**Kick-off: spraying quadcopter**

Our dealers want an electric quadcopter that sprays field crops along planned routes. Contractors would work it from a pickup, with a crew of two, all day in season. We plan on 2,000 a year.

**Work**
- Carry 35 L of liquid. Our dry spreader, 50 kg loaded, must go in the tank's place; one person makes the change in the field without tools.
- Spray up to 16 L/min, with drops adjustable from about 50 to 300 micrometres.
- Fly 12 minutes on a charge, over a flight in which the tank empties. One person swaps the battery without tools, so it weighs 20 kg at most.
- Keep total thrust at 1.5 times the weight or more with the heaviest load.

**Size and mass**
- Two people lift it with its battery in and the tank empty: 60 kg at most.
- It takes off from farm tracks: 3.5 m at most in either direction, rotors turning.
- On the pickup it must fit 1.5 x 1.5 m of floor and 1 m of height, stowed without tools or loose parts.

**Conditions**
- Crop chemicals, dust, sun, and a hose-down every evening. Electronics to IP65 (IEC 60529).
- Landings on rough ground, up to 3 g at full load.

**Given equipment**
- The obstacle scanner is chosen: 92 mm in diameter, held by four M4 screws on a 44 mm circle. It wants the highest place on the aircraft.

**Cost**
- Works cost below $4,500 without the battery.

**Who makes it**
We are a farm machinery maker with machining, sheet metal, welding, painting and assembly halls. Regular suppliers cover plastics, rubber, castings, forgings, profiles, composites, springs, gears, electronics and cable sets.

---

**1. The spreader, not the tank, sets the lift**

I allow 50 kg for the aircraft with its battery. The 35 L tank brings it to 85 kg and the spreader to 100 kg, so each rotor hovers at 100 x 9.81 / 4 = 245 N. Thrust of 1.5 times the weight needs 368 N. I size for 430 N, and that load governs arms and hinges. A 3 g landing puts 736 N on each of four legs; all on one foot, it governs the frame.

**2. Large, slow rotors without gears**

The rotors are 1,370 mm across, on motors 1,670 mm apart sideways and 1,400 mm fore and aft. With the rotors' slight cant, the tips span about 3,050 x 2,750 mm. Rotors of 1,100 mm would make a smaller aircraft but need about 25% more hover power, and the battery would grow to match.

I estimate 14 N m at 245 N and 25 N m at 430 N. A 45 rpm/V motor gives 0.212 N m/A, so the phases carry 66 A and 118 A. On 66.6 V it would run to 3,000 rpm unloaded, against the 2,400 rpm needed. At that voltage direct drive works, and a reducer would add only mass and wear. But 2,400 rpm takes 53 V before losses; whether a nearly empty pack holds that at peak current has to be worked out. A 17 mm shaft in two sealed 6003 bearings carries the lift. Each rotor is canted 5 degrees about its arm for yaw authority.

**3. A tank sunk through the frame**

The tank is 527 mm tall below its neck. Standing on the frame at 558 mm it would reach 1,085 mm, over the height limit. So it hangs through the frame, from 205 to 732 mm above the ground, with 6 mm between sump and rail on each side. The battery sits behind it and the flight electronics ahead. The scanner tops everything at 848 mm.

The tank rests on four load cells. Four thumb screws, three plugs and two push-in hoses free it, and it lifts out upward.

**4. Arms that pass each other when folded**

Detachable arms would stow smaller, but they are loose parts, and power plugs and spray hoses would be opened in the dirt every day. I fold the arms by 120 degrees along the body instead. On upright pins the front and rear arms would meet. Each pin sits 35 mm to the side of its arm's axis, so tilting it 10 degrees lifts a front rotor by (745 x sin 120 + 35 x 1.5) x sin 10 = 121 mm and drops a rear one as far.

Fork and sleeve are symmetrical enough to be turned over, so one design of each serves all four arms.

The leads and the hose run through the hinge. Folding draws 29 mm x 2.09 rad = 61 mm of lead and 82 mm of hose. Four loose turns in the arm tube supply it.

**5. No play in an open arm**

At the hinge pin the lift makes 430 N x 0.745 m = 320 N m. A pin alone would rattle, so a hooked lever pulls the sleeve against two M10 stop screws. Over its last 9 degrees the hook's face is an arc about its own pivot, and the load cannot turn it open. A spring plunger pins the lever, and a switch reports it shut. I estimate 3.6 kN on the hook at full thrust, still to be tested, so the lever is forged 7075-T6. A second plunger holds the folded arm.

The arm is a 40 x 36 mm carbon tube. Where it leaves the sleeve it carries 430 x 0.615 = 264 N m, or 122 MPa. Two screw holes just inside the sleeve raise that locally, which is to be tested. A 30 x 26 mm tube would see 229 MPa and leave about half the room for the coiled hose and leads.

**6. A frame from one beam section**

Two rails and two cross members share a 20 x 76 mm three-cell extrusion in 6061-T6. Their ends sit in slots of four extruded corners. Welding would soften the alloy at exactly these joints. Bolts alone would creep in their clearance holes, so two 6 mm spring pins at each end take the load: at full thrust 430 x 0.714 / 0.056 = 5.5 kN each on the cross members, and less on the rails. The middle cell carries cables and hoses.

The skids are 22 x 1.5 mm tube, joined by two braces.

**7. The motor pod as castings**

Mount, clamp cap, motor base, bell and controller case are A380 die castings. At 8,000 of each a year tools are worth having, and milling from solid would work against the cost target. Machining is left to bores, lands, seats, screw holes and the faces that must run true. The clamp's halves close on lands outside their screws, and a dowel through tube and liner sets the cant. The controller sits inboard of the motor under fins. One mould makes the pod covers of all four arms; the rear ones are drilled for the spray gear.

**8. Drop size from disc speed**

With pressure nozzles, flow and drop size change together. A spinning disc separates them. I hang one under each rear motor, so hoses cross only two hinges.

Spinning up the liquid takes mass flow x speed x radius squared. At 5 L/min, 14,000 rpm and 39 mm that is 0.19 N m, which a motor 66 mm long and rated at about 0.2 would manage. At 8 L/min it would have to slow the disc to about 9,400 rpm and make drops too coarse. Full flow takes 0.133 kg/s x 1,466 rad/s x (0.039 m)² = 0.30 N m, so the motor is 96 mm long and rated at 0.33 N m. With its longer body that costs about 0.16 kg a disc, and up to 10 A on a low battery. Folded, the discs hang about 75 mm above the floor. Two 12 L/min pumps feed the discs.

**9. 440 A without a circuit board**

Four motors at 105 A and the rest at about 20 A make 440 A at peak. Two copper bars, 16 x 6 mm, take it at 4.6 A/mm2 in their full section. The distribution board over them carries no rotor current; it feeds pumps, sensors, radio and flight computer. The battery drops onto floating blades, and two slam latches hold it down.

**Making**
- Extruded, then milled: beams, corners, forks.
- Forged, then milled and reamed: sleeves, lock levers.
- Die-cast, then machined: pod and motor castings; also leg sockets and brace tees.
- Moulded: glass-filled nylon housings, pod covers and blades; ASA nose and tail; PC-ABS battery case; acetal discs.
- Rotomoulded HDPE: tank.
- Turned: atomiser bodies and caps, shafts, spacers, liners.
- Bought: stators, magnets, bearings, carbon tubes, cells, pumps, valves, sensors, latches, plungers, connectors.

**Assembly**
1. Join skids, sockets and braces; hang the terrain radar.
2. Pin and bolt the frame; set it on the legs.
3. Screw on forks and stop screws.
4. Build each arm complete with motor, controller and cover; pin it in its fork and fit its lock and propeller.
5. Fit load cells and front housing, then bus bars, battery bay, latches and tail.
6. Fit the nose, lower the tank, then add battery and cap.

For service, an arm comes off at its hinge pin, lock and root plug; a rear arm also at its hose.

**Check**
- 35 L: room is estimated at about 38 L brim-full; to be confirmed by filling.
- 50 kg spreader, changed without tools: to be tested. The tank comes out without tools and the four load cells are rated at 50 kg each, but the spreader's own fit and supply are still to be proved. Its plug is wired to the right pump and leaves with the tank, so that branch must move to the frame.
- 16 L/min: to be tested. The pumps are rated at 24 L/min together, before the losses in hoses and valves. Drop sizes: to be tested, above all at 8 L/min a disc. There full speed takes 0.30 N m of the motor's rated 0.33.
- 12 minutes: to be tested. At an average of about 115 A it uses 23 of 29 Ah.
- Battery: about 14 kg against 20 kg, met; no tools.
- Thrust: 4 x 430 / 981 = 1.75 times the weight by calculation; to be tested.
- 60 kg: met at the estimated 50 kg; to be weighed.
- 3.5 m: met at 3.05 m.
- Stowed: met, at about 1.2 x 1.2 x 0.85 m against 1.5 x 1.5 x 1 m; plungers and levers work by hand, and nothing comes off.
- Scanner: met. It stands highest, at 848 mm, on its four M4 screws.
- IP65: to be tested. The housings rely on sponge seals and grommets, without potting.
- Crop chemicals and sun: not shown. The tank is HDPE and its grommets FKM, but solvents in sprays can crack the battery's PC-ABS case and oils swell the EPDM grommets. Samples must be soaked and weathered, and what fails replaced.
- All day in season: open. The life of blades, hinges and coiled leads, and the number of batteries, are still to be worked out.
- 3 g landing: missed on rough ground, and to be tested. With the load shared evenly and borne at the outer end of each foot, a leg sees 736 N x 129 mm / 464 mm3 = 205 MPa at its socket from fore-and-aft bending alone, against 276 MPa yield. The skids have no dampers, so a landing on one foot may bend them; on two feet the stress is already 2 x 205 = 410 MPa. The legs need a stronger tube, sized for one foot with sideways bending included; sockets and tees grow with it. One foot also puts 4 x 736 x 0.179 / 0.056 = 9.4 kN on each rail pin, so the frame's joints must be tested at that load; the pins themselves are rated at 26 kN.
- $4,500: not costed; every part must be priced before release. Shared hinge parts, one beam section, one pod-cover mould and cast pods serve it.

Other weak spots: front and rear rotor discs clear each other by only about 18 mm in plan, so blade flexing must be measured. Blades that touch would break in flight, so the motors must stand further apart lengthwise, by an amount set from that flexing; longer arms would load the hinges more. The motor feeds have no fuses of their own; each controller limits its current, but not a short in the lead before it. Against fire, each feed needs a fuse at the bus bars that carries 105 A, at the rear with the disc motor's current on top, and blows before the lead overheats.

The model that follows still has the old legs, rotor gap, spreader lead and unfused feeds. It can't be released for flight until legs, gap and feeds are put right, nor for the spreader until its lead is.

design.py (build123d, millimetres) builds the pieces and their assembly, and ends with product, the parts list, where each made piece names the folder of its shop programs. Its other words: bodies: what moves as one, the first standing still; joins: how the copies of a body hold; joints: a tree, each at 0 in the pose drawn; stops: copies that meet at the end of a range; cables: drawn only; order: each copy with the way it comes from, and how far; show: about six seconds of the product at work; carries: the load of its use; yearly: how many are made in a year; spec: the ratings, loads, sizes and flows of such a product; drives: what moves each axis; tools: tool points with their payload; balances: it walks, flies, swims or balances. Part 1 of 5:

FILE: design.py
"""Agricultural spraying quadcopter: 35 L tank, four folding arms, two centrifugal atomisers.

The nose points to -y and the aircraft's left to +x.
"""

import math
from collections import defaultdict
from contextlib import contextmanager
from functools import cache
from typing import NamedTuple

from build123d import *


DRAFT = 1.5  # mouldings and die castings
WALL = 2.5  # moulded covers
CAST_WALL = 3

# Layout
MOTOR_X, MOTOR_Y, ARM_Z = 835, 700, 520
ARM_ANGLE = 37  # from the cross axis
ARM_STEP = 8  # front arms above, rear arms below ARM_Z
ARM_LENGTH = 765  # fork's web to rotor axis
ROTOR_CANT = 5  # about the arm, for yaw authority
HUB_TURN = {(1, -1): -2, (-1, -1): 0, (1, 1): 0, (-1, 1): -1}
HINGE_TILT = 10  # front arms fold upward, rear arms downward
FOLD, LEVER_SWING, BLADE_SWING = 120, 40, 90

# Frame
BEAM_W, BEAM_H, BEAM_WALL = 20, 76, 2
BEAM_WEB, CHORD_WALL = 20, 3.5  # inner webs above and below the middle; wall of the outer cells, which take the screws
RAIL_X, RAIL_END = 173, 196
CROSS_Y, CROSS_END = 238, 150
FRAME_TOP, FRAME_BOTTOM = ARM_Z + BEAM_H / 2, ARM_Z - BEAM_H / 2
RAIL_BOLT_Y, CROSS_BOLT_X, BOLT_Z = 176, 134, 28
TONGUE, TONGUE_L, SLOT_W, SLOT_STOCK = 4.2, 36, 19.6, 0.4  # the corners' slots are extruded narrow and milled
TENON_W, END_PLAY = SLOT_W - 0.1, 0.5  # the beams' ends are milled to them, and stop short of their floors: the pins alone locate them
DOWEL_D, DOWEL_IN = 6, 7
LEAD_IN = 0.8  # chamfer of slots, forks and sockets
CAP_T, CORNER_CAP_R = 2, 1.5
CORNER_H, CORNER_WALL, CORNER_FACE = BEAM_H - 2 * CAP_T, 12, 48
PORTS = [(209, 192), (163, 256), (155, 214)]  # M6 screw ports of a corner
CORNER_WAY_D, CORNER_WAY_Z = 18, 10  # cable ways from the beams into a corner
WINDOW_X, WINDOW_W, WINDOW_H, WINDOW_R = 65, 50, 36, 6  # cable windows
PAIR, PAIR_Y, SIGNAL_Y = 4, CROSS_Y - 3, CROSS_Y + 4  # the leads in the rear cross member: half the pitch of a pair, and their places across it
GLAND_X, GLAND_L, GLAND_LIP = 98, 12, 0.9  # a gland shuts that member's middle cell outside each window
DECK_SCREW_X = 38  # tray and bay on the cross members
BAY_SCREW_Y, HOSE_WINDOW_Y = 100, 128
CELL_Y, CELL_L, CELL_H, CELL_PITCH, CELL_SCREW_Z = (-130, 30), 60, 10, 46, 24  # load cells

# Arm hinge: x along the arm from the fork's web, y toward the side it folds to
WEB_T, EAR_T, EAR_L, SHORT_EAR, FORK_GAP = 10, 8, 47, 34, 52.4  # the ears are short on the lever's side
FORK_Y = (-50, 54)
FORK_SCREWS = [(y, z) for y in (-31, 31) for z in (-15, 15)]
PIN_D, PIN_PLAY, PIN_HEAD, PIN_HEAD_H = 10, 0.04, 16, 3
HINGE_AT, LEVER_AT, CATCH_AT = (20, 35), (15, -36), (50, -36)
CATCH_D, KNUCKLE_R, HEEL_SPAN, TAIL_R, STOP_R = 8, 18, (3, 16), 16, 2.5
FORMER_R, FORMER_D = 18.5, 20  # a groove round the knuckle, over which the folded leads bend, and the hose over them
STAY_R, STAY_ANGLE, STAY_D, STAY_THREAD, STAY_PITCH, STAY_STROKE = 18, -10, 6, 12, 1.5, 6  # a plunger under the fork drops into the knuckle of the folded arm; from the hinge pin
SET_SCREWS, SET_D, SET_GAP = [(-12, -20.5), (-12, 20.5)], 10, 0.6  # the open arm butts on them; they take the play out of the lock
HOOK_DWELL = 9  # over this angle the hook's face is an arc about its pivot, so that the arm's pull cannot turn it
PLUNGER_AT, PLUNGER_D, PLUNGER_THREAD, PLUNGER_STROKE = (79, -41), 5, 10, 5  # safety catch: it pins the shut lever to the sleeve
SWITCH_AT, SWITCH_GAP, SWITCH_L, SWITCH_LEAD_X = (60.5, -28.5), 0.8, 20, 27  # on the sleeve, facing the hook's tip, which leaves it at 5 deg
SWITCH_PLUG_D, SWITCH_PLUG_L, SWITCH_HOLE = 6.5, 16, 7  # its lead's plug passes the hole in the sleeve
LUG_H, FORGE_DRAFT, FORGE_STOCK, FORGE_FILLET = 24, 3, 1, 2
SLEEVE_L, SLEEVE_D, SLEEVE_H, SOCKET_FROM, SLEEVE_BOLT_X = 150, 47, 50, 65, 140
BUSH_D, BUSH_L, BUSH_FLANGE = 12, 12, 18
SPRING_D, SPRING_BORE, SPRING_SEAT, LEVER_PLAY = 14.6, 15, 4, 0.5  # wave spring in the hub's recess: the open lever stays where it is put
LEVER_T, LEVER_HUB_D, LEVER_HUB_DRAFT, LEVER_HUB_H, LEVER_SLOT = 8, 19.5, 2, FORK_GAP - LEVER_PLAY, 10
PASSAGE_D, FORK_WAY = 32, 28  # cable way through the corner and through the fork
ROOT_WAYS = {"hose": (10, -4, 0), "signal": (4, 6, 0), 1: (6.5, 6, 6.5), -1: (6.5, 6, -6.5)}  # through the fork's grommet: diameter, y, z
ROOT_PLUG, ROOT_PLUG_X = (45, 12, 22), 85  # the arm's in-line plug, loose in the tube
COIL_FROM, COIL_STEP, COIL_STEPS = -584, 16, 25  # slack in the tube, from the rotor axis, a sixth of a turn each step
BUNG_L, BUNG_FLANGE = 10, 2  # in the tube's outer end
BUNG_WAYS = {"hose": (10, 0, -9), "signal": (4, 8, 2), "lock": (2.5, 5, 8.5), "cord": (4, 0, 0.5), 1: (6.5, -3.5, 8), -1: (6.5, -9, 1)}  # diameter, y, z
TUBE_D, TUBE_BORE, GLUE_GAP, TUBE_END = 40, 36, 0.1, -72  # TUBE_END: from the rotor axis
LINER_BORE, LINER_L = 31, 78  # bonded in the tube under the motor's clamp

# Motor pod: x outward along the arm, z along the rotor axis, from the tube's centre line
POD_R, POD_TOP_R, POD_RIM, POD_TOP, POD_BOTTOM, DECK_T = 81, 71, 1, 36, -28, 4
NECK_END, NECK_W, FLANGE_TOP, SADDLE_R = -148, 100, 6, 23.5
CLAMP_SCREWS = [(x, y) for x in (-128, -100) for y in (-29, 29)]
ESC_SCREWS = [(x, y) for x in (-138.5, -89.5) for y in (-42.5, 42.5)]
POD_SCREWS = [(x, y) for x in (-40, 40) for y in (-40, 40)]
POD_BOSS_Z = 8
LIP_DRAIN = 6  # a gap in the splash lip at either side, where the cant puts the deck's lowest point
CLAMP_X, CLAMP_W, CLAMP_T, CLAMP_RIBS = (-143, -84), 72, 7, (-137, -119, -109, -91)
SADDLE_BORE = TUBE_D + 0.05  # the tube is ground to h9 here
CLAMP_RELIEF = -90.5  # from here the cap's saddle is cast clear of the tube, as a run-out for the boring head
LAND, LAND_GAP, CLAMP_STOCK = (-137, -90, 32.5, 35.5), 0.2, 0.4  # the clamp's halves close on lands outside its screws; lands and saddle are machined in one set-up
PEG_X, PEG_D, PEG_L = -135, 6, 12  # a dowel through tube and liner sets the rotor's cant and backs up the clamp
PHASE_X, PHASE_HOLE = -51, 14  # the phase wires; a slot runs from them to the deck's middle, and passes their plug
ESC_X, ESC_L, ESC_TOP, ESC_FIN = -114, 64, 54, 8
SPONGE_T, SPONGE_SET = 3, 2  # sealing strips, free and squeezed
ESC_SEAL_SET = 2.2  # between die-cast faces
ESC_RIM, ESC_FOOT = FLANGE_TOP + ESC_SEAL_SET, FLANGE_TOP + ESC_SEAL_SET + 4
ESC_BOARD_Z, ESC_HOLE, ESC_BOARD_SCREWS = 48, 3.2, [(x, y) for x in (-23.5, 23.5) for y in (-13, 13)]
BOARD_T, DIODE_AXIS = 1.6, 6  # the lamp's diode lies on its side, so far from the board
LAMP_AT, LAMP_D, LAMP_HOLE, LAMP_REACH = (ESC_X - ESC_L / 2 + 0.4, 0, ESC_BOARD_Z - BOARD_T - DIODE_AXIS), 14, 6, 4  # navigation lamp in the case's inboard wall: red in front, green behind
PAD, PAD_Y, PAD_T, PAD_SET = (36, 24), 5.5, 2, 1.5  # thermal pad on the via fields of the transistors, free and squeezed
ESC_PLUG, ESC_PLUG_Y, POLE_PITCH, POLE_HOLE = (34, 9), 41, 11.4, 4.4  # two sealed plugs, pushed up through the mount's flange
ESC_MATE_Z, ESC_PLUG_END, SUPPLY_Z, PHASE_Z, SMALL_LEAD_Z = 14, -18.5, {1: -3.5, -1: -10.2}, {-1: -2, 0: -6.6, 1: -11.2}, -16  # where the plugs mate and end, and where their wires leave
ESC_RESTS = [(x * POLE_PITCH / 2, y * (ESC_PLUG_Y + 3.4)) for x in (-1, 1) for y in (-1, 1)]  # back the board where it is plugged

# Motor, 45 rpm/V: 56 A in the phases in the hover, 66 A at 14 N m, 118 A at 25 N m
BELL_D, BELL_BOTTOM, BELL_TOP, BELL_ROOF = 138, 40, 92, 4
SHAFT_D, SHAFT_HEAD, BEARING_D, BEARING_W, BEARING_GAP = 17, 24, 35, 10, 19  # bearing 6003
TOWER_D, BASE_D, BASE_T, BASE_PCD, TOWER_TOP = 44, 76, 6, 60, 78
STATOR_D, STATOR_Z, STATOR_H, STATOR_SLOTS = 120, 52, 28, 36
MAGNET_D, MAGNET_BORE, MAGNET_Z, MAGNET_H = 131, 121.2, 51, 30
BELL_VENTS, BELL_VENT_Z, FAN_RIBS = [(-40, -26), (-12, 12), (26, 40)], (82.5, 87), 12  # slots under the roof, of each quarter

# Propeller: 245 N at 1,800 rpm for 14 N m, 430 N at 25 N m
ROTOR_R, PIVOT_R, EYE_R, EYE_T, EYE_FLAT = 685, 48, 19, 13, -18.7
HUB_T, HUB_R, HUB_WAIST, PLATE_T, PIVOT_D, PIVOT_HOLE, SHIM_T = 12, 19, 23, 5, 12, 8.4, 1
HUB_SCREWS = [(x, y) for x in (-19, 19) for y in (-12, 12)]  # sunk under the plate
HUB_SCREW_Z, HUB_SINK, PLATE_SCREWS = BELL_TOP + 15, 9.5, [(-22, 0), (22, 0)]
EYE_PLAY, EYE_RING, EYE_RECESS = 0.2, 2.5, 1.8  # an O-ring on the eye gives the blade its light friction
EYE_STACK = EYE_T + EYE_PLAY + 2 * SHIM_T
HUB_TOP = BELL_TOP + HUB_T + EYE_STACK
# distance from the pivot, leading edge, trailing edge, pitch angle, thickness
BLADE = [(20, 17.5, -17.5, 0, 12.4), (33, 18, -18, 2, 12), (48, 22, -22, 9, 9.6), (65, 26.5, -29.5, 15, 7.4), (82, 29.5, -37.5, 18.8, 6.4), (101, 32, -43, 20.6, 6.2),
         (124, 33, -45, 21, 6.2), (152, 34, -44, 20.4, 6.2), (188, 34, -41.5, 19.2, 6.1), (230, 34, -38.5, 17.6, 5.9), (280, 33.5, -35, 15.7, 5.6),
         (335, 32, -32, 14, 5.3), (395, 29, -28, 12.6, 4.9), (455, 25.5, -24.5, 11.2, 4.5), (510, 22, -22.5, 10.3, 4.2), (555, 18, -21.5, 9.6, 3.8),
         (590, 14, -20, 9, 3.5), (617, 9.5, -18, 9, 3), (ROTOR_R - PIVOT_R, 5, -15, 9, 2.6)]

# Atomiser, in the pod's coordinates
STEM_D, STEM_END, STEM_EAR_R, STEM_EAR_T = 54, -122, 35, 4.5
BODY_D, BODY_TOP, BODY_END, BODY_FLOOR = 43, -160, -300, 18
BODY_THREAD, BODY_BORE, SEAL_D, SEAL_L, THREAD_L = 38, 36, 39, 5, 9  # M38 x 1
STEM_PCD, FEED_Z, FEED_R = 24, BODY_END + 8, 10
FEED_FACE, FEED_FACE_D = BODY_D / 2 - 1.2, 13  # spot face for the elbow's sealing ring
DISC_D, DISC_Z, DISC_T, VANE_H, VANES, DISC_TEETH, DISC_PCD = 78, BODY_END - 14, 2, 5, 24, 60, 54
SPIN_MOTOR_D, SPIN_MOTOR_L, SPIN_SHAFT, SPIN_PITCH = 35, 96, 6, 25  # 0.33 N m; 8 L/min at 14,000 rpm takes 0.30
VALVE_X, VALVE_EAR = 45, 23

# Landing gear
SKID_D, SKID_WALL, SKID_BEND, TUBE_PLAY = 22, 1.5, 44, 0.3
SKID_X, SKID_LEAN = 256, 9.4  # at the floor; lean inward
SKID = [(200, 458), (408, 108), (378, SKID_D / 2), (268, SKID_D / 2), (172, 106)]  # y and z of the corners, one half
BRACE_D, BRACE_Z = 14, {-1: 300, 1: 240}  # front, rear
TEE_D, TEE_L, TEE_REACH, BRACE_GAP, BRACE_BOLT = 29, 56, 42, 17, 32
SOCKET_D, SOCKET_L, SOCKET_FLANGE, SOCKET_BOLT = 30, 38, 5, 22
RADAR_D, RADAR_L, RADAR_DROP, HANGER_X, HANGER_DROP = 92, 138, 80, 54, 24

# Tank
TANK_WALL, TANK_TOP, TANK_SEAT, TANK_BOTTOM = 3, 732, FRAME_TOP + CELL_H, 205
TANK_W, TANK_FRONT, TANK_REAR, SUMP_W, SUMP_FRONT = 182, -243, 74, 157, -178
CHANNEL_W, CHANNEL_Y, NOTCH_W, NOTCH_Y = 42, -158, 104, -228
NECK_AT, NECK_D, NECK_TOP, MOUTH_D, NECK_PITCH = (50, -66), 174, 782, 133, 8
FILLER_D, FILLER_RIM, FILLER_TOP, PORT_D, GRIPS = 206, 758, 809, 46, 12
THREAD_Z, THREAD_H, THREAD_TURNS, LUGS, LUG_W = 759, 4.5, 2, 6, 9  # the neck's thread and the cap's lugs
NECK_BLEND = 10
NECK_PLAY, CELL_PLAY = 1.1, 3  # a side, in the cap and between the load cells: the moulding holds its sizes to 1%
DRAIN_AT, KEEPER_D, KEEPER_SLOT = (0, -50), 8, 14  # the drain; the shoulder of a tank screw and its slot
TANK_PLUG_D, TANK_PLUG_L, SPIN_PLUG_D, SPIN_PLUG_Z = 12, 40, 11.5, -77  # in-line plugs of the tank's leads and of an atomiser
SPIN_FUSE_D, SPIN_FUSE_Z, VALVE_PLUG_D, VALVE_PLUG_AT = 13, -17, 8, (-16, 18, -10)  # an atomiser's fuse holder, in a grommet over its stem, and the plug of its valve
GASKET_T, GASKET_SET, VENT_D = 4, 2.6, 8
PLUG_REACH, PLUG_TURN, STRAP_Z = 145, 102, 802
SUMP_TOE = -78  # the sloping face that carries the pumps starts here
PUMP_X, PUMP_UP, PUMP_D, PUMP_L, PUMP_SCREW, INLET_D, INLET_HOLE = 86, 42, 64, 118, 39, 22, 28
METER_Z, METER_SCREW, HOSE_X = 420, 26, 22

# Front housing and nose
TRAY_FLOOR, TRAY_RIM = 484, FRAME_TOP + 3
LID_RIM = TRAY_RIM + SPONGE_SET
TRAY = [(52, -416), (64, -348), (118, -348), (150, -374), (177, -363), (189, -322), (177, -292), (148, -267), (116, -263), (106, -249)]  # one half
LID_SHOULDER, LID_TOP, LID_DECK = 588, 602, 628
FLUTE_W, FLUTE_DEPTH = 18, 1  # a sunk panel across the seam of each wing's front; it runs out in the chamfers
BUTTRESS, BUTTRESS_TOP = ((146, 174, -338), (154, 169, -292)), 640  # from each antenna tower down onto the lid: inner x, outer x and front at its foot and at its top
LID_DECK_PLAN = [(112, -338), (146, -326), (140, -284), (100, -262)]
LID_SCREWS = {(x * s, y): z for x, y, z in ((160, -346, 580), (88, -286, 606), (36, -344, 580)) for s in (-1, 1)}  # place: top of the tray's post
TOWER_AT, ANTENNA_TOWER_D, ANTENNA_Z, ANTENNA_D, ANTENNA_H = (168, -258), 64, 662, 54, 38
LIDAR_Y, LIDAR_D, LIDAR_Z, LIDAR_TOP, LIDAR_PCD, DAMPER_T = -372, 92, 700, 848, 44, 3
NOSE_W, NOSE_FRONT, NOSE_REAR, NOSE_TOP, NOSE_BROW, NOSE_CHIN, NOSE_COLLAR = 104, -447, -234, 701, 641, 506, 716
NOSE_SCREWS, NOSE_POST_Z = [(-58, -308), (58, -308)], 684
PANEL_W, PANEL_TOP = 62, 628
PANEL_SCREWS = [(x, z) for x in (-37, 37) for z in (515, 545)]
FLIGHT_BOARD, FLIGHT_Y, BOARD_Z, BOARD_R = (150, 60), -289, 496, 3
FLIGHT_SCREWS = [(x, y) for x in (-70, 70) for y in (-25, 25)]
FLIGHT_PLUGS = {name: (x, y) for y, row in ((24, {"right arm": -36, "trunk": 0, "left arm": 36}), (-24, {
    "rear right cell": -56, "front right cell": -42, "camera": -21, "lidar": -7, "radar": 7, "meter": 21, "front left cell": 42, "rear left cell": 56}), (0, {"radio": 66})) for name, x in row.items()}
MOUNT_HOLE, MOUNT_T = 6.5, 2.5  # the flight board floats on four silicone grommets
TRAY_WAY, TRAY_WAY_D, RADAR_LEAD_Z, PLUG_H = (68, -334), 10, 530, 6
TRUNK_Z, TRUNK_HOLE = ARM_Z + 3, 22
WHIP_AT, WHIP_END = (160, -296), 405
RADIO_AT, RADIO_EAR, CAMERA_SCREWS = (125, -308), 30, [(-22, -392), (22, -392)]

# Battery, bay and tail
PACK_W, PACK_FRONT, PACK_REAR, PACK_BOTTOM, PACK_TOP = 119, 80, 212, 356, 618
PACK_SEAT, PACK_SEAM, PACK_LID_W, PACK_LID_REAR = FRAME_TOP + 3, FRAME_TOP + 6, 146, 246
PACK_SCREWS = [(x * s, y) for x, y in ((133, 97), (133, 204), (70, 232)) for s in (-1, 1)]
PLUG_Y, PLUG_W, BLADES_X, BLADE_W, BLADE_H = 232, 64, (-14, 14), 18, 18
BAY_BOTTOM, GUIDE_RIB, GUIDE_PLAY, GUIDE_DRAFT = 470, 0.8, 0.5, 0.6  # the bay guides the pack by its ribs
TAIL_W, TAIL_FRONT, TAIL_REAR, TAIL_SHOULDER, TAIL_TOP = 202, 92, 300, 586, PACK_TOP - 0.4
TAIL_SCREWS = {(x * s, y): z for x, y, z in ((188, 124, 578), (126, 278, 594)) for s in (-1, 1)}  # place: top of the bay's post
LATCH_BEAM_L, LATCH_BEAM_W, LATCH_BEAM_H, LATCH_BEAM_WALL, LATCH_NOTCH = 344, 20, 40, 2, (70, 8)  # a box section from corner to corner, notched over the socket
LATCH_AT, LATCH_Z, LATCH_H, LATCH_EAR, LATCH_EAR_T = (95, 258), PACK_SEAT + LATCH_BEAM_H, 13.6, 15, 3
BOLT_W, BOLT_BOTTOM, BOLT_TOP, LATCH_REACH, LATCH_THROW = 12, 1.6, 12, 19, 9  # the bolt reaches 7 over the battery
BOLT_RAMP, LATCH_TAB, LEDGE_PLAY = 8.5, (-5, -1), 0.3  # its nose slopes over more than that; its tab stands through the tail's roof

# Power distribution, on the rear face of the rear cross member: x to the right, y up, z rearward
POWER_Y = CROSS_Y + BEAM_W / 2
CARRIER_Z, CARRIER_FEET, CARRIER_SCREWS = 6, [(x, y) for x in (-30, 30) for y in (-26, 26)], [(x, y) for x in (-49, 49) for y in (-26, 26)]  # its screws stand 23 from the bars
BAR_X, BAR_W, BAR_T, BAR_Z, BAR_ENDS = 18, 16, 6, CARRIER_Z + WALL, (-23, 31)  # 96 mm2 of copper for 440 A
LUG_PITCH, LUG_T, LUG_D, LUG_L, LUG_WASHER = 10, 2, 7, 22, (5.3, 9, 1)
LUG_LEVELS = {key: 13 - k * LUG_PITCH for k, key in enumerate(((-1, 1), (-1, -1), (1, 1), (1, -1)))}  # by front or rear, and pole
COMB_SPANS, COMB_T, COMB_TOP = [(-39, -27), (-9, 9), (27, 39)], 2.2, 24  # walls between the lugs' barrels, which part the poles and keep the lugs from turning
FEED_LEVEL, FEED_T, COLLAR_W, COLLAR_L = 25, 3, 58, 20
COLLAR_LIP, COLLAR_LIP_T, COLLAR_LIP_SET = 2.5, 2.5, 2  # the socket's screws squeeze the collar's lip on the bay: its width, free and squeezed height
POWER_BOARD, POWER_Z, POWER_SCREWS = (112, 62), 29, [(x, y) for x in (-36, 36) for y in (-26, 26)]
PUMP_PEG = (50.5, 3)  # place and hole of the peg of a Micro-Fit 3.0 header
POWER_PLUGS = {"trunk": (1, 10), "right arm": (1, -11.4), "right pump": (1, -22), "battery": (-1, 24), "terrain radar": (-1, 14), "supply": (-1, 1), "left arm": (-1, -11.4), "left pump": (-1, -22)}  # edge, y
LEAD_OUT, LEAD_OUT_D = (74, POWER_Y + POWER_Z + 4), 14
HOUSING_DRAIN_Y, HOUSING_DRAIN_D = 259, 8  # a duckbill at the low end of the housing's floor
HOUSING_W, HOUSING_REAR, HOUSING_SCREWS = 96, 296, [(x, z) for x in (-104, 104) for z in (-BOLT_Z, BOLT_Z)]


# ---------------------------------------------------------------- features

def tan(degrees):
    return math.tan(math.radians(degrees))


def polar(r, degrees, centre=(0, 0)):
    return centre[0] + r * math.cos(math.radians(degrees)), centre[1] + r * math.sin(math.radians(degrees))


def ring(diameter, count, start=0):
    return [polar(diameter / 2, start + 360 * k / count) for k in range(count)]


def rect(x0, x1, y0, y1):
    return [(x0, y0), (x1, y0), (x1, y1), (x0, y1)]


def both(half):
    """An outline from its +x half."""
    return half + [(-x, *rest) for x, *rest in reversed(half)]


def outline(points, z=0, r=0, inset=0):
    """A closed wire through points (x, y) or (x, y, radius), moved inward by inset, its corners rounded."""
    corners = [Vector(p[0], p[1], z) for p in points]
    hand = math.copysign(1, sum(a.cross(b).Z for a, b in zip(corners, corners[1:] + corners[:1])))
    ends, arcs = [], []
    for k, corner in enumerate(corners):
        come, go = (corner - corners[k - 1]).normalized(), (corners[(k + 1) % len(corners)] - corner).normalized()
        turn = math.atan2(come.cross(go).Z, come.dot(go))
        left = Vector(0, 0, 1).cross(come + go).normalized()
        corner += left * (hand * inset / math.cos(turn / 2))
        radius = points[k][2] if len(points[k]) > 2 else r
        radius = radius and max(radius - inset * hand * math.copysign(1, turn), 0.5)
        reach = radius * abs(math.tan(turn / 2))
        ends.append((corner - come * reach, corner + go * reach))
        crown = corner + left * math.copysign(radius / math.cos(turn / 2) - radius, turn)
        arcs.append([Edge.make_three_point_arc(ends[-1][0], crown, ends[-1][1])] if radius else [])
    return Wire([edge for k in range(len(corners)) for edge in (*arcs[k], Edge.make_line(ends[k][1], ends[(k + 1) % len(corners)][0]))])


def stepped(points, levels, r=0, inset=0):
    """One outline lofted through levels (z, inset there)."""
    return Solid.make_loft([outline(points, z, r, inset + more) for z, more in levels], ruled=True)


def prism(points, z0, z1, r=0, inset=0, draft=DRAFT):
    """The outline at z0, narrowing toward z1."""
    if not draft:
        return Solid.extrude(Face(outline(points, z0, r, inset)), (0, 0, z1 - z0))
    return stepped(points, [(z0, 0), (z1, tan(draft) * abs(z1 - z0))], r, inset)


def slab(x0, x1, y0, y1, z0, z1, r=0):
    return prism(rect(x0, x1, y0, y1), z0, z1, r, draft=0)


def spun(profile, at=(0, 0)):
    """A profile of (radius, z) or (radius, z, fillet) revolved about an upright axis."""
    return Solid.revolve(Face(outline(profile)).moved(Pos(*at) * Rot(90, 0, 0)), 360, Axis((*at, 0), (0, 0, 1)))


def boss(at, d, z0, z1, draft=DRAFT):
    """Diameter d at z0, narrowing toward z1."""
    return spun([(0, z0), (d / 2, z0), (d / 2 - tan(draft) * abs(z1 - z0), z1), (0, z1)], at)


def rod(start, end, d):
    return Solid.make_cylinder(d / 2, (Vector(end) - Vector(start)).length, Plane(start, z_dir=Vector(end) - Vector(start)))


def rib(a, b, t, z0, z1, draft=0.8):
    """A rib from a to b, t thick at its root z0."""
    side = Vector(a[1] - b[1], b[0] - a[0]).normalized() * (t / 2)
    return prism([tuple(Vector(p) + side * s)[:2] for p, s in ((a, -1), (b, -1), (b, 1), (a, 1))], z0, z1, draft=draft)


def facet(*points):
    """A plane through three points that run anticlockwise seen from outside."""
    a, b, c = map(Vector, points)
    return tuple(a), tuple((b - a).cross(c - a))


def faceted(planes, r, inset=0):
    """The body behind planes (point, outward normal) and their mirror images in x, every edge rounded with r."""
    body = Solid.make_box(2400, 2400, 2400, Plane((-1200, -1200, -600)))
    for point, normal in planes:
        for s in (1, -1) if normal[0] else (1,):
            out = Vector(s * normal[0], *normal[1:]).normalized()
            body = body.split(Plane(Vector(s * point[0], *point[1:]) - out * r, z_dir=out), Keep.BOTTOM).solid()
    return body.offset_3d([], r - inset, kind=Kind.ARC)


def join(*solids):
    add(list(solids))


def cut(*solids):
    add(list(solids), mode=Mode.SUBTRACT)


def trim(solid):
    add(solid, mode=Mode.INTERSECT)


class Drilled(NamedTuple):
    """A drilled hole: depth is to the full diameter, thread the tapped depth."""
    at: tuple
    along: tuple
    d: float
    depth: float
    tap: float = 0
    thread: float = 0
    sink: float = 0
    ream: float = 0
    pitch: float = 0


UP, DOWN = (0, 0, 1), (0, 0, -1)
TAP_DRILL = {3: 2.5, 4: 3.3, 5: 4.2, 6: 5, 8: 6.8, 10: 8.5}
PITCH = {3: 0.5, 4: 0.7, 5: 0.8, 6: 1, 8: 1.25, 10: 1.5}
CLEAR = {3: 3.4, 4: 4.5, 5: 5.5, 6: 6.6, 8: 9}
TAPPER, PILOT, METAL_PILOT, TAPPER_CLEAR = 3.5, 2.7, 2.8, 4  # the covers' thread-forming screws


def tapped(at, along, size, thread):
    return Drilled(at, along, TAP_DRILL[size], thread + 2 * PITCH[size], size, thread)


def drill(holes):
    for h in holes:
        r, mouth = (h.ream or h.d) / 2, (h.tap or h.ream or h.d) / 2
        wall = [(h.sink / 2, -0.5), (h.sink / 2, 0), (mouth, h.sink / 2 - mouth)] if h.sink else [(mouth, -0.5)]
        wall += [(mouth, h.thread), (r, h.thread)] if h.tap else []
        cut(Plane(h.at, z_dir=h.along) * spun([(0, -0.5), *wall, (r, h.depth), (0, h.depth + r / tan(59))]))


def screw_wells(floors, mouth, hole=TAPPER_CLEAR, t=WALL, d=8):
    """Hollow posts, open at z = mouth, that end at floors {place: z}."""
    for at, floor in floors.items():
        way, grow = math.copysign(1, floor - mouth), 2 * tan(1) * abs(floor - mouth)
        join(boss(at, d + 4 + grow, mouth + way, floor, 1))
        cut(boss(at, d + grow, mouth - way, floor - way * t, 1), boss(at, hole, floor - way * (t + 1), floor + way, 0))


def pilot(at, z0, z1):
    return boss(at, PILOT + 0.1, z0, z1, 0.5)


def screw_bosses(feet, room):
    """Bosses that hang from a cover's roof down to feet {place: z}."""
    join(*(boss(at, 7, z, z + 30, -0.6) & room for at, z in feet.items()))
    cut(*(pilot(at, z - 1, z + 20) & room.moved(Pos(0, 0, -1.5)) for at, z in feet.items()))


# ---------------------------------------------------------------- frames of the four arms

ARMS = {"front left": (1, -1), "front right": (-1, -1), "rear left": (1, 1), "rear right": (-1, 1)}


def arm_frame(sx, sy, back, roll):
    """x outward along the arm, back from the rotor axis; z leans by roll toward the side the arm folds to."""
    out = Vector(sx * math.cos(math.radians(ARM_ANGLE)), sy * math.sin(math.radians(ARM_ANGLE)))
    fold = Vector(sx * abs(out.Y), -sy * abs(out.X))
    return Plane(Vector(sx * MOTOR_X, sy * MOTOR_Y, ARM_Z - sy * ARM_STEP) - out * back, out, Vector(UP) + fold * tan(roll))


def hinge_frame(sx, sy):
    """Turned over on two of the arms, so that one fork and one sleeve serve all four."""
    return arm_frame(sx, sy, ARM_LENGTH, sy * HINGE_TILT).location * Rot(180 * (sx == sy), 0, 0)


def motor_frame(sx, sy):
    return arm_frame(sx, sy, 0, ROTOR_CANT).location


def point(frame, *at):
    return tuple((frame * Pos(*at)).position)


def way(frame, *along):
    return tuple((frame * Pos(*along)).position - frame.position)


# ---------------------------------------------------------------- frame

BEAM_SECTION = rect(-BEAM_W / 2, BEAM_W / 2, -BEAM_H / 2, BEAM_H / 2)
BEAM_CELLS = [rect(wall - BEAM_W / 2, BEAM_W / 2 - wall, low, high) for wall, low, high in (
    (CHORD_WALL, CHORD_WALL - BEAM_H / 2, -BEAM_WEB - 1.5), (BEAM_WALL, -BEAM_WEB, BEAM_WEB), (CHORD_WALL, BEAM_WEB + 1.5, BEAM_H / 2 - CHORD_WALL))]


def beam(end):
    """The three-cell extrusion, along x between the floors of two slots, with a tenon and two pin holes at each end."""
    half = end - END_PLAY
    section = Face(outline(BEAM_SECTION, -half), [outline(cell, -half) for cell in BEAM_CELLS])
    extrude(Plane.YZ * section, 2 * half, dir=(1, 0, 0))
    cut(*(slab(s * (end - TONGUE_L - END_PLAY), s * end, side * TENON_W / 2, side * BEAM_W, -BEAM_H, BEAM_H) for s in (-1, 1) for side in (-1, 1)))
    drill(beam_bolts(end - TONGUE_L + DOWEL_IN, DOWEL_D))


def beam_bolts(x, d=CLEAR[6]):
    """Two holes at each end."""
    return [Drilled((s * x, BEAM_W / 2, z), (0, -1, 0), d, BEAM_W + 1) for s in (-1, 1) for z in (-BOLT_Z, BOLT_Z)]


def beam_pilots(xs):
    return [Drilled((x, 0, BEAM_H / 2), DOWN, METAL_PILOT, CHORD_WALL + 1) for x in xs]


RAIL_DOWEL_Y, CROSS_DOWEL_X = RAIL_END - TONGUE_L + DOWEL_IN, CROSS_END - TONGUE_L + DOWEL_IN
RAIL_HOLES = beam_bolts(RAIL_BOLT_Y) + beam_pilots([BAY_SCREW_Y] + [y + s * CELL_PITCH / 2 for y in CELL_Y for s in (-1, 1)])
CROSS_HOLES = beam_bolts(CROSS_BOLT_X) + beam_pilots([-DECK_SCREW_X, DECK_SCREW_X]) + [
    Drilled((x, BEAM_W / 2, z), (0, -1, 0), METAL_PILOT, CHORD_WALL + 1) for x, z in CARRIER_SCREWS + HOUSING_SCREWS]


def windows(xs, side):
    """Ways for cables and hoses through one wall of the middle cell."""
    cut(*(Plane.XZ * slab(x - WINDOW_W / 2, x + WINDOW_W / 2, -WINDOW_H / 2, WINDOW_H / 2, 0, -side * BEAM_W, WINDOW_R) for x in xs))


def side_rail(hand):
    with BuildPart() as rail:
        beam(RAIL_END)
        windows([HOSE_WINDOW_Y], hand)
        drill(RAIL_HOLES)
    return rail.part


def make_left_rail():
    return side_rail(1)


def make_right_rail():
    return side_rail(-1)


def make_cross_member():
    with BuildPart() as member:
        beam(CROSS_END)
        windows([-WINDOW_X, WINDOW_X], 1)
        drill(CROSS_HOLES)
    return member.part


def on_corner(back, across):
    """A point of the rear left corner, behind its face and across it toward the fold."""
    return point(arm_frame(1, 1, ARM_LENGTH + WEB_T, 0).location, -back, -across, 0)[:2]


RAIL_IN, RAIL_OUT = RAIL_X - SLOT_W / 2, RAIL_X + SLOT_W / 2
CROSS_IN, CROSS_OUT = CROSS_Y - SLOT_W / 2, CROSS_Y + SLOT_W / 2
CORNER_FRONT = [(RAIL_OUT + TONGUE, 182), on_corner(10, CORNER_FACE + 2), on_corner(0, CORNER_FACE + 2), on_corner(0, -CORNER_FACE - 2),
                on_corner(10, -CORNER_FACE - 2), (146, CROSS_OUT + TONGUE + 7), (141, CROSS_OUT + TONGUE)]
CORNER_BACK = [(141, CROSS_IN - TONGUE), (RAIL_IN - TONGUE, 198)]
RAIL_TIP, CROSS_TIP = RAIL_END - TONGUE_L, CROSS_END - TONGUE_L
CORNER_ROOM = [(163, RAIL_END + 4), (216, RAIL_END + 4), on_corner(CORNER_WALL, 39), on_corner(CORNER_WALL, -40), (170, 250),
               (CROSS_END + 4, 248), (CROSS_END + 4, 224), (163, 218)]
CORNER_CAP = [(RAIL_IN - TONGUE, RAIL_END + 0.5), (RAIL_OUT + 1, RAIL_END + 0.5), *CORNER_FRONT[:-1],
              (CROSS_END + 0.5, CROSS_OUT + 1), (CROSS_END + 0.5, CROSS_IN - 1), (143, 218)]
CORNER_PINS = {"rail": [Drilled((RAIL_OUT + TONGUE, RAIL_DOWEL_Y, z), (-1, 0, 0), DOWEL_D, BEAM_W + 9) for z in (-BOLT_Z, BOLT_Z)],
               "cross": [Drilled((CROSS_DOWEL_X, CROSS_OUT + TONGUE, z), (0, -1, 0), DOWEL_D, BEAM_W + 9) for z in (-BOLT_Z, BOLT_Z)]}


def corner_outline(stock=0):
    """stock: on each flank of the two slots."""
    half = [(-SLOT_W / 2 - TONGUE, 0), (-SLOT_W / 2 - LEAD_IN, 0), (stock - SLOT_W / 2, LEAD_IN + stock), (stock - SLOT_W / 2, TONGUE_L)]  # across, from the tips
    return [*((RAIL_X + across, RAIL_TIP + deep) for across, deep in both(half)), *CORNER_FRONT, *((CROSS_TIP + deep, CROSS_Y - across) for across, deep in both(half)), *CORNER_BACK]


def corner_holes(hand):
    """The corner is drawn where the rear left one stands; hand is the way its fork is rolled."""
    fork = Pos(0, 0, (1 - hand) * ARM_STEP - ARM_Z) * arm_frame(1, 1, ARM_LENGTH + WEB_T, hand * HINGE_TILT).location * Rot(180, 0, 0)
    inward = way(fork, -1, 0, 0)
    return [*(tapped(point(fork, 0, y, z), inward, 8, CORNER_WALL + 3) for y, z in FORK_SCREWS),
            Drilled(point(fork, 0, 0, 0), inward, PASSAGE_D, CORNER_WALL + 1),
            *(Drilled((RAIL_OUT + TONGUE, RAIL_BOLT_Y, z), (-1, 0, 0), CLEAR[6], BEAM_W + 9) for z in (-BOLT_Z, BOLT_Z)),
            *(Drilled((CROSS_BOLT_X, CROSS_OUT + TONGUE, z), (0, -1, 0), CLEAR[6], BEAM_W + 9) for z in (-BOLT_Z, BOLT_Z)),
            *(Drilled((RAIL_X, RAIL_END, z), (0, 1, 0), CORNER_WAY_D, 5) for z in (-CORNER_WAY_Z, CORNER_WAY_Z)),
            *(Drilled((CROSS_END, CROSS_Y, z), (1, 0, 0), CORNER_WAY_D, 5) for z in (-CORNER_WAY_Z, CORNER_WAY_Z)),
            *(tapped((*port, s * CORNER_H / 2), (0, 0, -s), 6, 18) for port in PORTS for s in (-1, 1))]


def corner(hand):
    with BuildPart() as block:
        with BuildSketch():
            add(Face(outline(corner_outline()), [outline(CORNER_ROOM)]))
            with Locations(*PORTS):
                Circle(TAP_DRILL[6] / 2, mode=Mode.SUBTRACT)
        extrude(amount=CORNER_H / 2, both=True)
        drill(CORNER_PINS["rail"] + CORNER_PINS["cross"] + corner_holes(hand))
    return block.part


def make_left_corner():
    return corner(1)


def make_right_corner():
    return corner(-1)


def make_corner_cap():
    with BuildPart() as cap:
        with BuildSketch():
            add(Face(outline(CORNER_CAP, r=CORNER_CAP_R)))
            with Locations(*PORTS):
                Circle(CLEAR[6] / 2, mode=Mode.SUBTRACT)
        extrude(amount=CAP_T)
    return cap.part


# ---------------------------------------------------------------- landing gear

def on_skid(y, z):
    return Vector(SKID_X - z * tan(SKID_LEAN), y, z)


def on_leg(z):
    """The point of the rear left leg at that height."""
    (y0, z0), (y1, z1) = SKID[:2]
    return on_skid(y0 + (y1 - y0) * (z - z0) / (z1 - z0), z)


SKID_POINTS = [on_skid(y, z) for y, z in SKID] + [on_skid(-y, z) for y, z in reversed(SKID)]
LEG = (SKID_POINTS[0] - SKID_POINTS[1]).normalized()  # up the leg
TEE_ANGLE = LEG.get_angle(Vector(-1, 0, 0))


def flip(v, sx, sy):
    return Vector(sx * v.X, sy * v.Y, v.Z)


def tee_frame(sx, sy):
    """x up the leg; the brace leaves in the xy plane."""
    leg = flip(LEG, sx, sy)
    return Plane(flip(on_leg(BRACE_Z[sy]), sx, sy), leg, leg.cross(Vector(-sx, 0, 0))).location


def socket_frame(sx, sy):
    """z up the leg from the frame's underside, x across the skid's plane; the other hand is mirrored in x."""
    leg = flip(LEG, sx, sy)
    return Plane(flip(on_leg(FRAME_BOTTOM), sx, sy), Vector(sy, 0, sx * sy * tan(SKID_LEAN)), leg).location


def through(frame, at, along, d, across):
    start = Vector(at) - Vector(along) * (across / 2)
    return Drilled(point(frame, *start), way(frame, *along), d, across + 1)


SOCKET_BOLT_AT = (0, 0, -SOCKET_BOLT - 20)
TEE_BOLT_X = -16


def skid_holes(hand):
    """Both skids are bent alike; the right one is turned round, so its braces change ends."""
    turn = Rot(0, 0, 180 * (hand < 0))
    return [hole for sy in (-1, 1) for hole in (through(turn * tee_frame(hand, sy), (TEE_BOLT_X, 0, 0), UP, CLEAR[4], SKID_D),
                                                through(socket_frame(1, sy), SOCKET_BOLT_AT, (1, 0, 0), CLEAR[5], SKID_D))]


def bent_skid(hand):
    with BuildPart() as skid:
        with BuildLine() as path:
            FilletPolyline(*SKID_POINTS, radius=SKID_BEND)
        with BuildSketch(Plane(SKID_POINTS[0], z_dir=LEG)):
            Circle(SKID_D / 2)
            Circle(SKID_D / 2 - SKID_WALL, mode=Mode.SUBTRACT)
        sweep(path=path.line)
        drill(skid_holes(hand))
    return skid.part


def make_left_skid():
    return bent_skid(1)


def make_right_skid():
    return bent_skid(-1)


def brace_frame(sy):
    """z along the bolts of its tees."""
    return Plane(flip(on_leg(BRACE_Z[sy]), 0, sy), (1, 0, 0), way(tee_frame(1, sy), 0, 0, -sy)).location


def brace_half(sy):
    return round(on_leg(BRACE_Z[sy]).X - BRACE_GAP - 0.5)


def brace_holes(sy):
    bolts = [(on_leg(BRACE_Z[sy]).X - BRACE_BOLT, UP)] + [(HANGER_X, way(brace_frame(sy).inverse(), 0, 1, 0))] * (sy > 0)
    return [through(Location(), (s * x, 0, 0), along, CLEAR[4], BRACE_D) for x, along in bolts for s in (-1, 1)]


def brace(sy):
    with BuildPart() as tube:
        with BuildSketch(Plane.YZ):
            Circle(BRACE_D / 2)
            Circle(BRACE_D / 2 - SKID_WALL, mode=Mode.SUBTRACT)
        extrude(amount=brace_half(sy), both=True)
        drill(brace_holes(sy))
    return tube.part


def make_front_brace():
    return brace(-1)


def make_rear_brace():
    return brace(1)


TEE_BRANCH = Plane((0, 0, 0), z_dir=(*polar(1, TEE_ANGLE), 0))
TEE_BOLTS = [((TEE_BOLT_X, 0), TEE_D / 2 + 2), (polar(BRACE_BOLT, TEE_ANGLE), 11)]  # place, half grip


def tee_bores(reach=0):
    """The leg's bore from each end, and the core of the brace's socket."""
    r, end = (SKID_D + TUBE_PLAY) / 2, TEE_L / 2
    bore = spun([(0, 0), (r, 0), (r + 0.25, end - 2), (r + 0.75, end - 0.4), (r + 0.8 + reach / 100, end + 1 + reach), (0, end + 1 + reach)])
    leg = [Plane((0, 0, 0), (0, 1, 0), (s, 0, 0)) * bore for s in (-1, 1)]
    x = polar((BRACE_GAP + TEE_REACH) / 2, TEE_ANGLE)[0]
    return [*leg, Plane((x, 0, 0), z_dir=(0, 1, 0)) * boss((0, 0), BRACE_D - 4.4, BRACE_GAP - 3, TEE_REACH + 2 + reach, -0.55)]


def tee_casting():
    with BuildPart() as tee:
        join(Plane.YZ * spun([(0, -TEE_L / 2), (TEE_D / 2 - 1.5, 0.5 - TEE_L / 2), (TEE_D / 2, -12), (TEE_D / 2, 12), (TEE_D / 2 - 1.5, TEE_L / 2 - 0.5), (0, TEE_L / 2)]),
             TEE_BRANCH * spun([(0, 0), (11, 0), (10, TEE_REACH - 0.5), (0, TEE_REACH)]))
        for s in (-1, 1):
            join(*(boss(at, 10, 0, s * half) for at, half in TEE_BOLTS))
        join(prism([(-26, 10), (26, 10), polar(TEE_REACH + 1, TEE_ANGLE)], -1.4, 1.4, r=3, draft=0))  # gussets
        join(prism(rect(-5, 5, -TEE_D / 2 - 0.3, 1 - TEE_D / 2), -1.5, 1.5, draft=0))  # gate pad
        cut(*tee_bores())
    return tee.part


def make_brace_tee():
    with BuildPart() as tee:
        add(tee_casting())
        drill(TEE_HOLES)
    return tee.part


TEE_HOLES = [Drilled((*polar(TEE_REACH, TEE_ANGLE), 0), (*polar(-1, TEE_ANGLE), 0), BRACE_D + TUBE_PLAY, TEE_REACH - BRACE_GAP, sink=BRACE_D + 2.5),
             *(Drilled((*at, half), DOWN, CLEAR[4], 2 * half + 1) for at, half in TEE_BOLTS)]
SOCKET_PLAN = [(160, 168), (196, 168), (221, 190), (166, 268), (152, 260), (144, 212)]  # flange, seen from above
TO_SOCKET = socket_frame(1, 1).inverse()
SOCKET_SEAT = Plane(point(TO_SOCKET, 0, 0, FRAME_BOTTOM), z_dir=way(TO_SOCKET, *UP))
SOCKET_OUTLINE = [point(TO_SOCKET, *p, FRAME_BOTTOM)[:2] for p in SOCKET_PLAN]
SOCKET_OUTLINE[0] = (SOCKET_OUTLINE[0][0], SOCKET_OUTLINE[1][1])  # one square edge
SOCKET_END, LEG_SEAT = -SOCKET_L - 24, point(TO_SOCKET, *SKID_POINTS[0])[2]  # the leg stands on the end of its bore


def socket_holes(hand):
    holes = [Drilled(point(TO_SOCKET, *port, FRAME_BOTTOM), way(TO_SOCKET, *DOWN), CLEAR[6], SOCKET_FLANGE + 1) for port in PORTS]
    holes += [Drilled((0, 0, SOCKET_END), UP, SKID_D + TUBE_PLAY, LEG_SEAT - SOCKET_END - 0.05, sink=SKID_D + 2), through(Location(), SOCKET_BOLT_AT, (1, 0, 0), CLEAR[5], SOCKET_D + 2)]
    return [h._replace(at=(hand * h.at[0], *h.at[1:]), along=(hand * h.along[0], *h.along[1:])) for h in holes]


@cache
def socket_casting(hand):
    with BuildPart() as socket:
        join(prism(SOCKET_OUTLINE, 20, -70, r=5, inset=-0.4, draft=0.6))
        split(bisect_by=SOCKET_SEAT.offset(-SOCKET_FLANGE), keep=Keep.TOP)
        join(boss((0, 0), SOCKET_D + 2.4, 15, SOCKET_END, 1))
        join(prism(rect(-SOCKET_D / 2 - 1, SOCKET_D / 2 + 1, -5.5, 5.5), 15, SOCKET_BOLT_AT[2] - 7, r=1, inset=-0.6, draft=0.6))  # seats of the cross bolt
        split(bisect_by=SOCKET_SEAT, keep=Keep.BOTTOM)
        cut(boss((0, 0), SKID_D - 0.4, 20, SOCKET_END - 1, 0.8))
        if hand < 0:
            mirror(about=Plane.YZ, mode=Mode.REPLACE)
    return socket.part


def leg_socket(hand):
    with BuildPart() as socket:
        add(socket_casting(hand))
        drill(socket_holes(hand))
    return socket.part


def make_leg_socket_a():
    return leg_socket(1)

def make_leg_socket_b():
    return leg_socket(-1)


HANGER_SCREWS = [(-9, -HANGER_DROP), (9, -HANGER_DROP)]
HANGER_EYE = 22
HANGER_HOLES = [through(Location(), (0, 0, 0), (1, 0, 0), CLEAR[4], HANGER_EYE)]


def hanger_moulding():
    """z along the brace, y up."""
    with BuildPart() as hanger:
        for s in (-1, 1):
            join(prism(rect(-HANGER_EYE / 2, HANGER_EYE / 2, -4.5, 4.5), 0, 5 * s, draft=0.6))  # seats of the cross bolt
            join(boss((0, 0), HANGER_EYE - 0.6, 0, 9 * s), prism([(-9, 0), (-18, -HANGER_DROP - 6), (18, -HANGER_DROP - 6), (9, 0)], 0, 2 * s, r=4))
            cut(boss((0, 0), BRACE_D + TUBE_PLAY, 0, 10 * s, -0.6))
        with Locations(*HANGER_SCREWS):
            Cylinder(CLEAR[4] / 2, 6, mode=Mode.SUBTRACT)
    return hanger.part


def make_radar_hanger():
    with BuildPart() as hanger:
        add(hanger_moulding())
        drill(HANGER_HOLES)
    return hanger.part


# ---------------------------------------------------------------- arm hinge

FORK_H = FORK_GAP + 2 * EAR_T
FORK_HALF = [(-WEB_T, FORK_H / 2), (EAR_L, FORK_H / 2), (EAR_L, FORK_GAP / 2 + LEAD_IN), (EAR_L - 2 * LEAD_IN, FORK_GAP / 2), (0, FORK_GAP / 2)]
FORK_SECTION = [(x, -z) for x, z in FORK_HALF] + FORK_HALF[::-1]  # x, z
EAR_R, FORK_SINK, PIN_SINK = 14, 18, PIN_D + 1
EAR = [(-WEB_T, FORK_Y[0], 0), (SHORT_EAR, FORK_Y[0], EAR_R), (SHORT_EAR, 0, EAR_R), (EAR_L, 20, EAR_R), (EAR_L, FORK_Y[1], EAR_R), (-WEB_T, FORK_Y[1], 0)]
STAY_AT, STAY_HOLE = (polar(STAY_R, STAY_ANGLE - fold, HINGE_AT) for fold in (0, FOLD))  # in the ears; in the knuckle's cheeks
FORK_HOLES = [*(Drilled((0, y, z), (-1, 0, 0), CLEAR[8], WEB_T + 1, sink=FORK_SINK) for y, z in FORK_SCREWS),
              Drilled((0, 0, 0), (-1, 0, 0), FORK_WAY, WEB_T + 1, sink=FORK_WAY + 2 * LEAD_IN), *(tapped((0, *at), (-1, 0, 0), SET_D, WEB_T + 2) for at in SET_SCREWS),
              *(Drilled((*STAY_AT, s * FORK_H / 2), (0, 0, -s), STAY_THREAD - STAY_PITCH, EAR_T + 2, STAY_THREAD, EAR_T + 1) for s in (-1, 1)),  # both ears: two arms have it turned over
              *(Drilled((*at, s * FORK_H / 2), (0, 0, -s), PIN_D, EAR_T + 1, sink=PIN_SINK) for at in (HINGE_AT, LEVER_AT) for s in (-1, 1))]


def make_hinge_fork():
    with BuildPart() as fork:
        with BuildSketch(Plane.XZ.offset(-FORK_Y[1])):
            Polygon(*FORK_SECTION, align=None)
        extrude(amount=FORK_Y[1] - FORK_Y[0])
        trim(prism(EAR, -FORK_H, FORK_H, draft=0))
        drill(FORK_HOLES)
    return fork.part


def on_heel(along, stock=0):
    """A place on the face that meets the web at the end of the fold."""
    return polar(along, 90 - FOLD, polar(HINGE_AT[0] + stock, 180 - FOLD, HINGE_AT))


FORGE_END = 2.5  # stock on the two ends and on the heel, at the parting
FORGED_HEEL = [on_heel(along, FORGE_END) for along in HEEL_SPAN]
HEEL = [(HINGE_AT[0], HINGE_AT[1] + HINGE_AT[0]), (*on_heel(0), 8), on_heel(HEEL_SPAN[1] + 8)]  # milled: it sets the knuckle's hole over the stay
KNUCKLE_BACK, KNUCKLE_END, KNUCKLE_TOP = SET_GAP - FORGE_END, 72, HINGE_AT[1] + KNUCKLE_R
KNUCKLE = [(KNUCKLE_BACK, -18.5, 3), (KNUCKLE_BACK, 25, 3), (HINGE_AT[0] - KNUCKLE_R, 31, 4), (HINGE_AT[0] - KNUCKLE_R, KNUCKLE_TOP, KNUCKLE_R),
           (*FORGED_HEEL[0], 8), (*FORGED_HEEL[1], 3), (52.5, 26, 8), (KNUCKLE_END, 14, 4), (KNUCKLE_END, -14, 4), (60, -18.5, 4)]
CATCH_LUG = [(CATCH_AT[0] - 14, -12), (CATCH_AT[0] - 8, CATCH_AT[1] - 8, 7), (PLUNGER_AT[0] + 9, PLUNGER_AT[1] - 11, 9), (PLUNGER_AT[0] + 15, -12)]
SLOT_FLOOR, CABLE_WAY, SLEEVE_BOSS = -SLEEVE_D / 2 - 0.5, TUBE_BORE - 2, 26
SLEEVE_HOLES = [Drilled((*HINGE_AT, SLEEVE_H / 2), DOWN, BUSH_D - 0.2, SLEEVE_H + 2, ream=BUSH_D, sink=BUSH_D + 1), Drilled((*HINGE_AT, -SLEEVE_H / 2), UP, BUSH_D - 0.2, 1, sink=BUSH_D + 1),
                Drilled((*CATCH_AT, LUG_H / 2), DOWN, CATCH_D - 0.2, LUG_H + 2, ream=CATCH_D - 0.02, sink=CATCH_D + 1),
                *(tapped((SLEEVE_BOLT_X, 0, s * SLEEVE_BOSS), (0, 0, -s), 5, 8) for s in (-1, 1)), Drilled((SWITCH_LEAD_X, -SLEEVE_D / 2, 0), (0, 1, 0), SWITCH_HOLE, 8),
                *(Drilled((*STAY_HOLE, s * SLEEVE_H / 2), (0, 0, -s), STAY_D + 0.5, STAY_STROKE + 1, sink=STAY_D + 1) for s in (-1, 1)),
                *(Drilled((*at, LUG_H / 2), DOWN, d - pitch, LUG_H + 4, d, LUG_H + 2, pitch=pitch) for at, d, pitch in ((PLUNGER_AT, PLUNGER_THREAD, 1), (SWITCH_AT, 5, 0.5)))]  # both cheeks: two arms have it turned over


@cache
def sleeve_forging():
    """The knuckle is solid: it carries 320 N m from the tube to the pin."""
    barrel = Plane.YZ * spun([(0, 0), (SLEEVE_D / 2, 0), (SLEEVE_D / 2, SLEEVE_L - 18), (25, SLEEVE_L - 16), (25, SLEEVE_L + 4), (0, SLEEVE_L + 4)])
    with BuildPart() as sleeve:
        join(barrel & stepped(rect(4, SLEEVE_L + FORGE_END, -30, 30), [(z, abs(z) * tan(FORGE_DRAFT)) for z in (-26, 0, 26)]))
        for s in (-1, 1):
            join(prism(KNUCKLE, 0, s * (SLEEVE_H / 2 + FORGE_STOCK), draft=FORGE_DRAFT), prism(CATCH_LUG, 0, s * LUG_H / 2, draft=FORGE_DRAFT), boss((SLEEVE_BOLT_X, 0), 14, 0, SLEEVE_BOSS * s, FORGE_DRAFT))
    return sleeve.part


def make_hinge_sleeve():
    r, way_r = TUBE_D / 2 + GLUE_GAP, CABLE_WAY / 2
    with BuildPart() as sleeve:
        add(sleeve_forging())
        trim(slab(SET_GAP, SLEEVE_L, -60, 60, -30, 30))
        cut(*(slab(0, KNUCKLE_END + 2, -60, 60, s * SLEEVE_H / 2, s * 30) for s in (-1, 1)), slab(30, 100, -60, SLOT_FLOOR, -LEVER_SLOT / 2, LEVER_SLOT / 2))
        cut(prism([*HEEL, (HEEL[-1][0], 60)], -30, 30, draft=0))
        cut(Plane.YZ * spun([(0, 0), (way_r + LEAD_IN + SET_GAP, 0), (way_r, SET_GAP + LEAD_IN), (way_r, SOCKET_FROM), (r, SOCKET_FROM), (r, SLEEVE_L - LEAD_IN), (r + LEAD_IN + 1, SLEEVE_L + 1), (0, SLEEVE_L + 1)]))
        with BuildSketch(Plane.YZ.offset(HINGE_AT[0])):
            with Locations((HINGE_AT[1] - FORMER_R - FORMER_D / 2, 0)):
                Circle(FORMER_D / 2)
        revolve(axis=Axis((*HINGE_AT, 0), DOWN), revolution_arc=90, mode=Mode.SUBTRACT)
        drill(SLEEVE_HOLES)
    return sleeve.part


CATCH_R = CATCH_AT[0] - LEVER_AT[0]
HOOK_R = CATCH_R + CATCH_D / 2
TAIL = polar(TAIL_R, 360 + LEVER_SWING - math.degrees(math.acos((STOP_R - LEVER_AT[0]) / TAIL_R)))  # meets the web when the lever is open
HOOK_TOP, HOOK_FLOOR = 10.5, -CATCH_D / 2
FORGED_FLOOR = HOOK_FLOOR + FORGE_STOCK + 0.2
LEVER = [(-7, 4, 1), (-7, -4, 1), (TAIL[0] - 0.5, TAIL[1] - 1, 1), (6, -17, 2), (22, -22, 20), (CATCH_R + 13, -22, 14), (82, -11, 30), (118, -6, 30), (156, -17, 2),
         (158, -10, 2), (120, 5, 30), (76, 5, 30), (CATCH_R + 20, 4, 6), (CATCH_R + 15, HOOK_TOP, 3), (HOOK_R - 2, HOOK_TOP, 2),
         (HOOK_R - 2, FORGED_FLOOR, 3), (CATCH_R - 7, FORGED_FLOOR, 4), (16.5, 4, 6)]  # as forged, about its pivot
HOOK = [(13, 4.6), (CATCH_R - 8, HOOK_FLOOR, 4), (HOOK_R, HOOK_FLOOR, 3.9), (HOOK_R, HOOK_R * tan(HOOK_DWELL / 2), HOOK_R),
        (*polar(1.2, 90 + HOOK_DWELL, polar(HOOK_R, HOOK_DWELL)), 1), (HOOK_R + 2.5, HOOK_TOP + 1.5)]  # milled: the catch pin's seat, the hook's face and its lead-in
LEVER_HOLES = [Drilled((0, 0, LEVER_HUB_H / 2), DOWN, PIN_D - 0.2, LEVER_HUB_H + 2, ream=PIN_D, sink=PIN_SINK), Drilled((0, 0, SPRING_SEAT - LEVER_HUB_H / 2), UP, PIN_D - 0.2, 1, sink=PIN_SINK),
               Drilled((PLUNGER_AT[0] - LEVER_AT[0], PLUNGER_AT[1] - LEVER_AT[1], LEVER_T / 2), DOWN, PLUNGER_D + 0.5, LEVER_T + 1)]


@cache
def lever_forging():
    """The hook holds the open arm against its stop screws."""
    with BuildPart() as lever:
        for s in (-1, 1):
            join(prism(LEVER, 0, s * LEVER_T / 2, draft=FORGE_DRAFT), boss(TAIL, 2 * STOP_R, 0, s * LEVER_T / 2, FORGE_DRAFT))
            join(boss((0, 0), LEVER_HUB_D, 0, s * (LEVER_HUB_H / 2 + FORGE_STOCK), LEVER_HUB_DRAFT))
            join(rib((122, 0), (155, -12.5), 4, 0, 9 * s, FORGE_DRAFT))  # finger grip
        for flank in lever.faces().filter_by(Plane.XY).sort_by(SortBy.AREA)[-2:]:
            hub_root = [e for e in flank.outer_wire().edges() if all(math.hypot((e @ t).X, (e @ t).Y) < LEVER_HUB_D / 2 for t in (0, 1))]
            grip_root = flank.inner_wires()[0].edges().sort_by(SortBy.LENGTH)[-2:].sort_by(Axis.Y)[0]
            fillet([*hub_root, grip_root], FORGE_FILLET)
    return lever.part


def make_lock_lever():
    with BuildPart() as lever:
        add(lever_forging())
        trim(slab(-20, 170, -30, 30, -LEVER_HUB_H / 2, LEVER_HUB_H / 2))
        cut(prism([*HOOK, (HOOK[0][0], HOOK[-1][1])], -LEVER_T, LEVER_T, draft=0))
        cut(boss((0, 0), SPRING_BORE, SPRING_SEAT - LEVER_HUB_H / 2, -LEVER_HUB_H, 0))
        drill(LEVER_HOLES)
    return lever.part


CLIP_GROOVE, CLIP_T = 8, 1  # DIN 6799 8
PIN_L, GROOVE_Z = FORK_H + 5, -FORK_H - 0.5
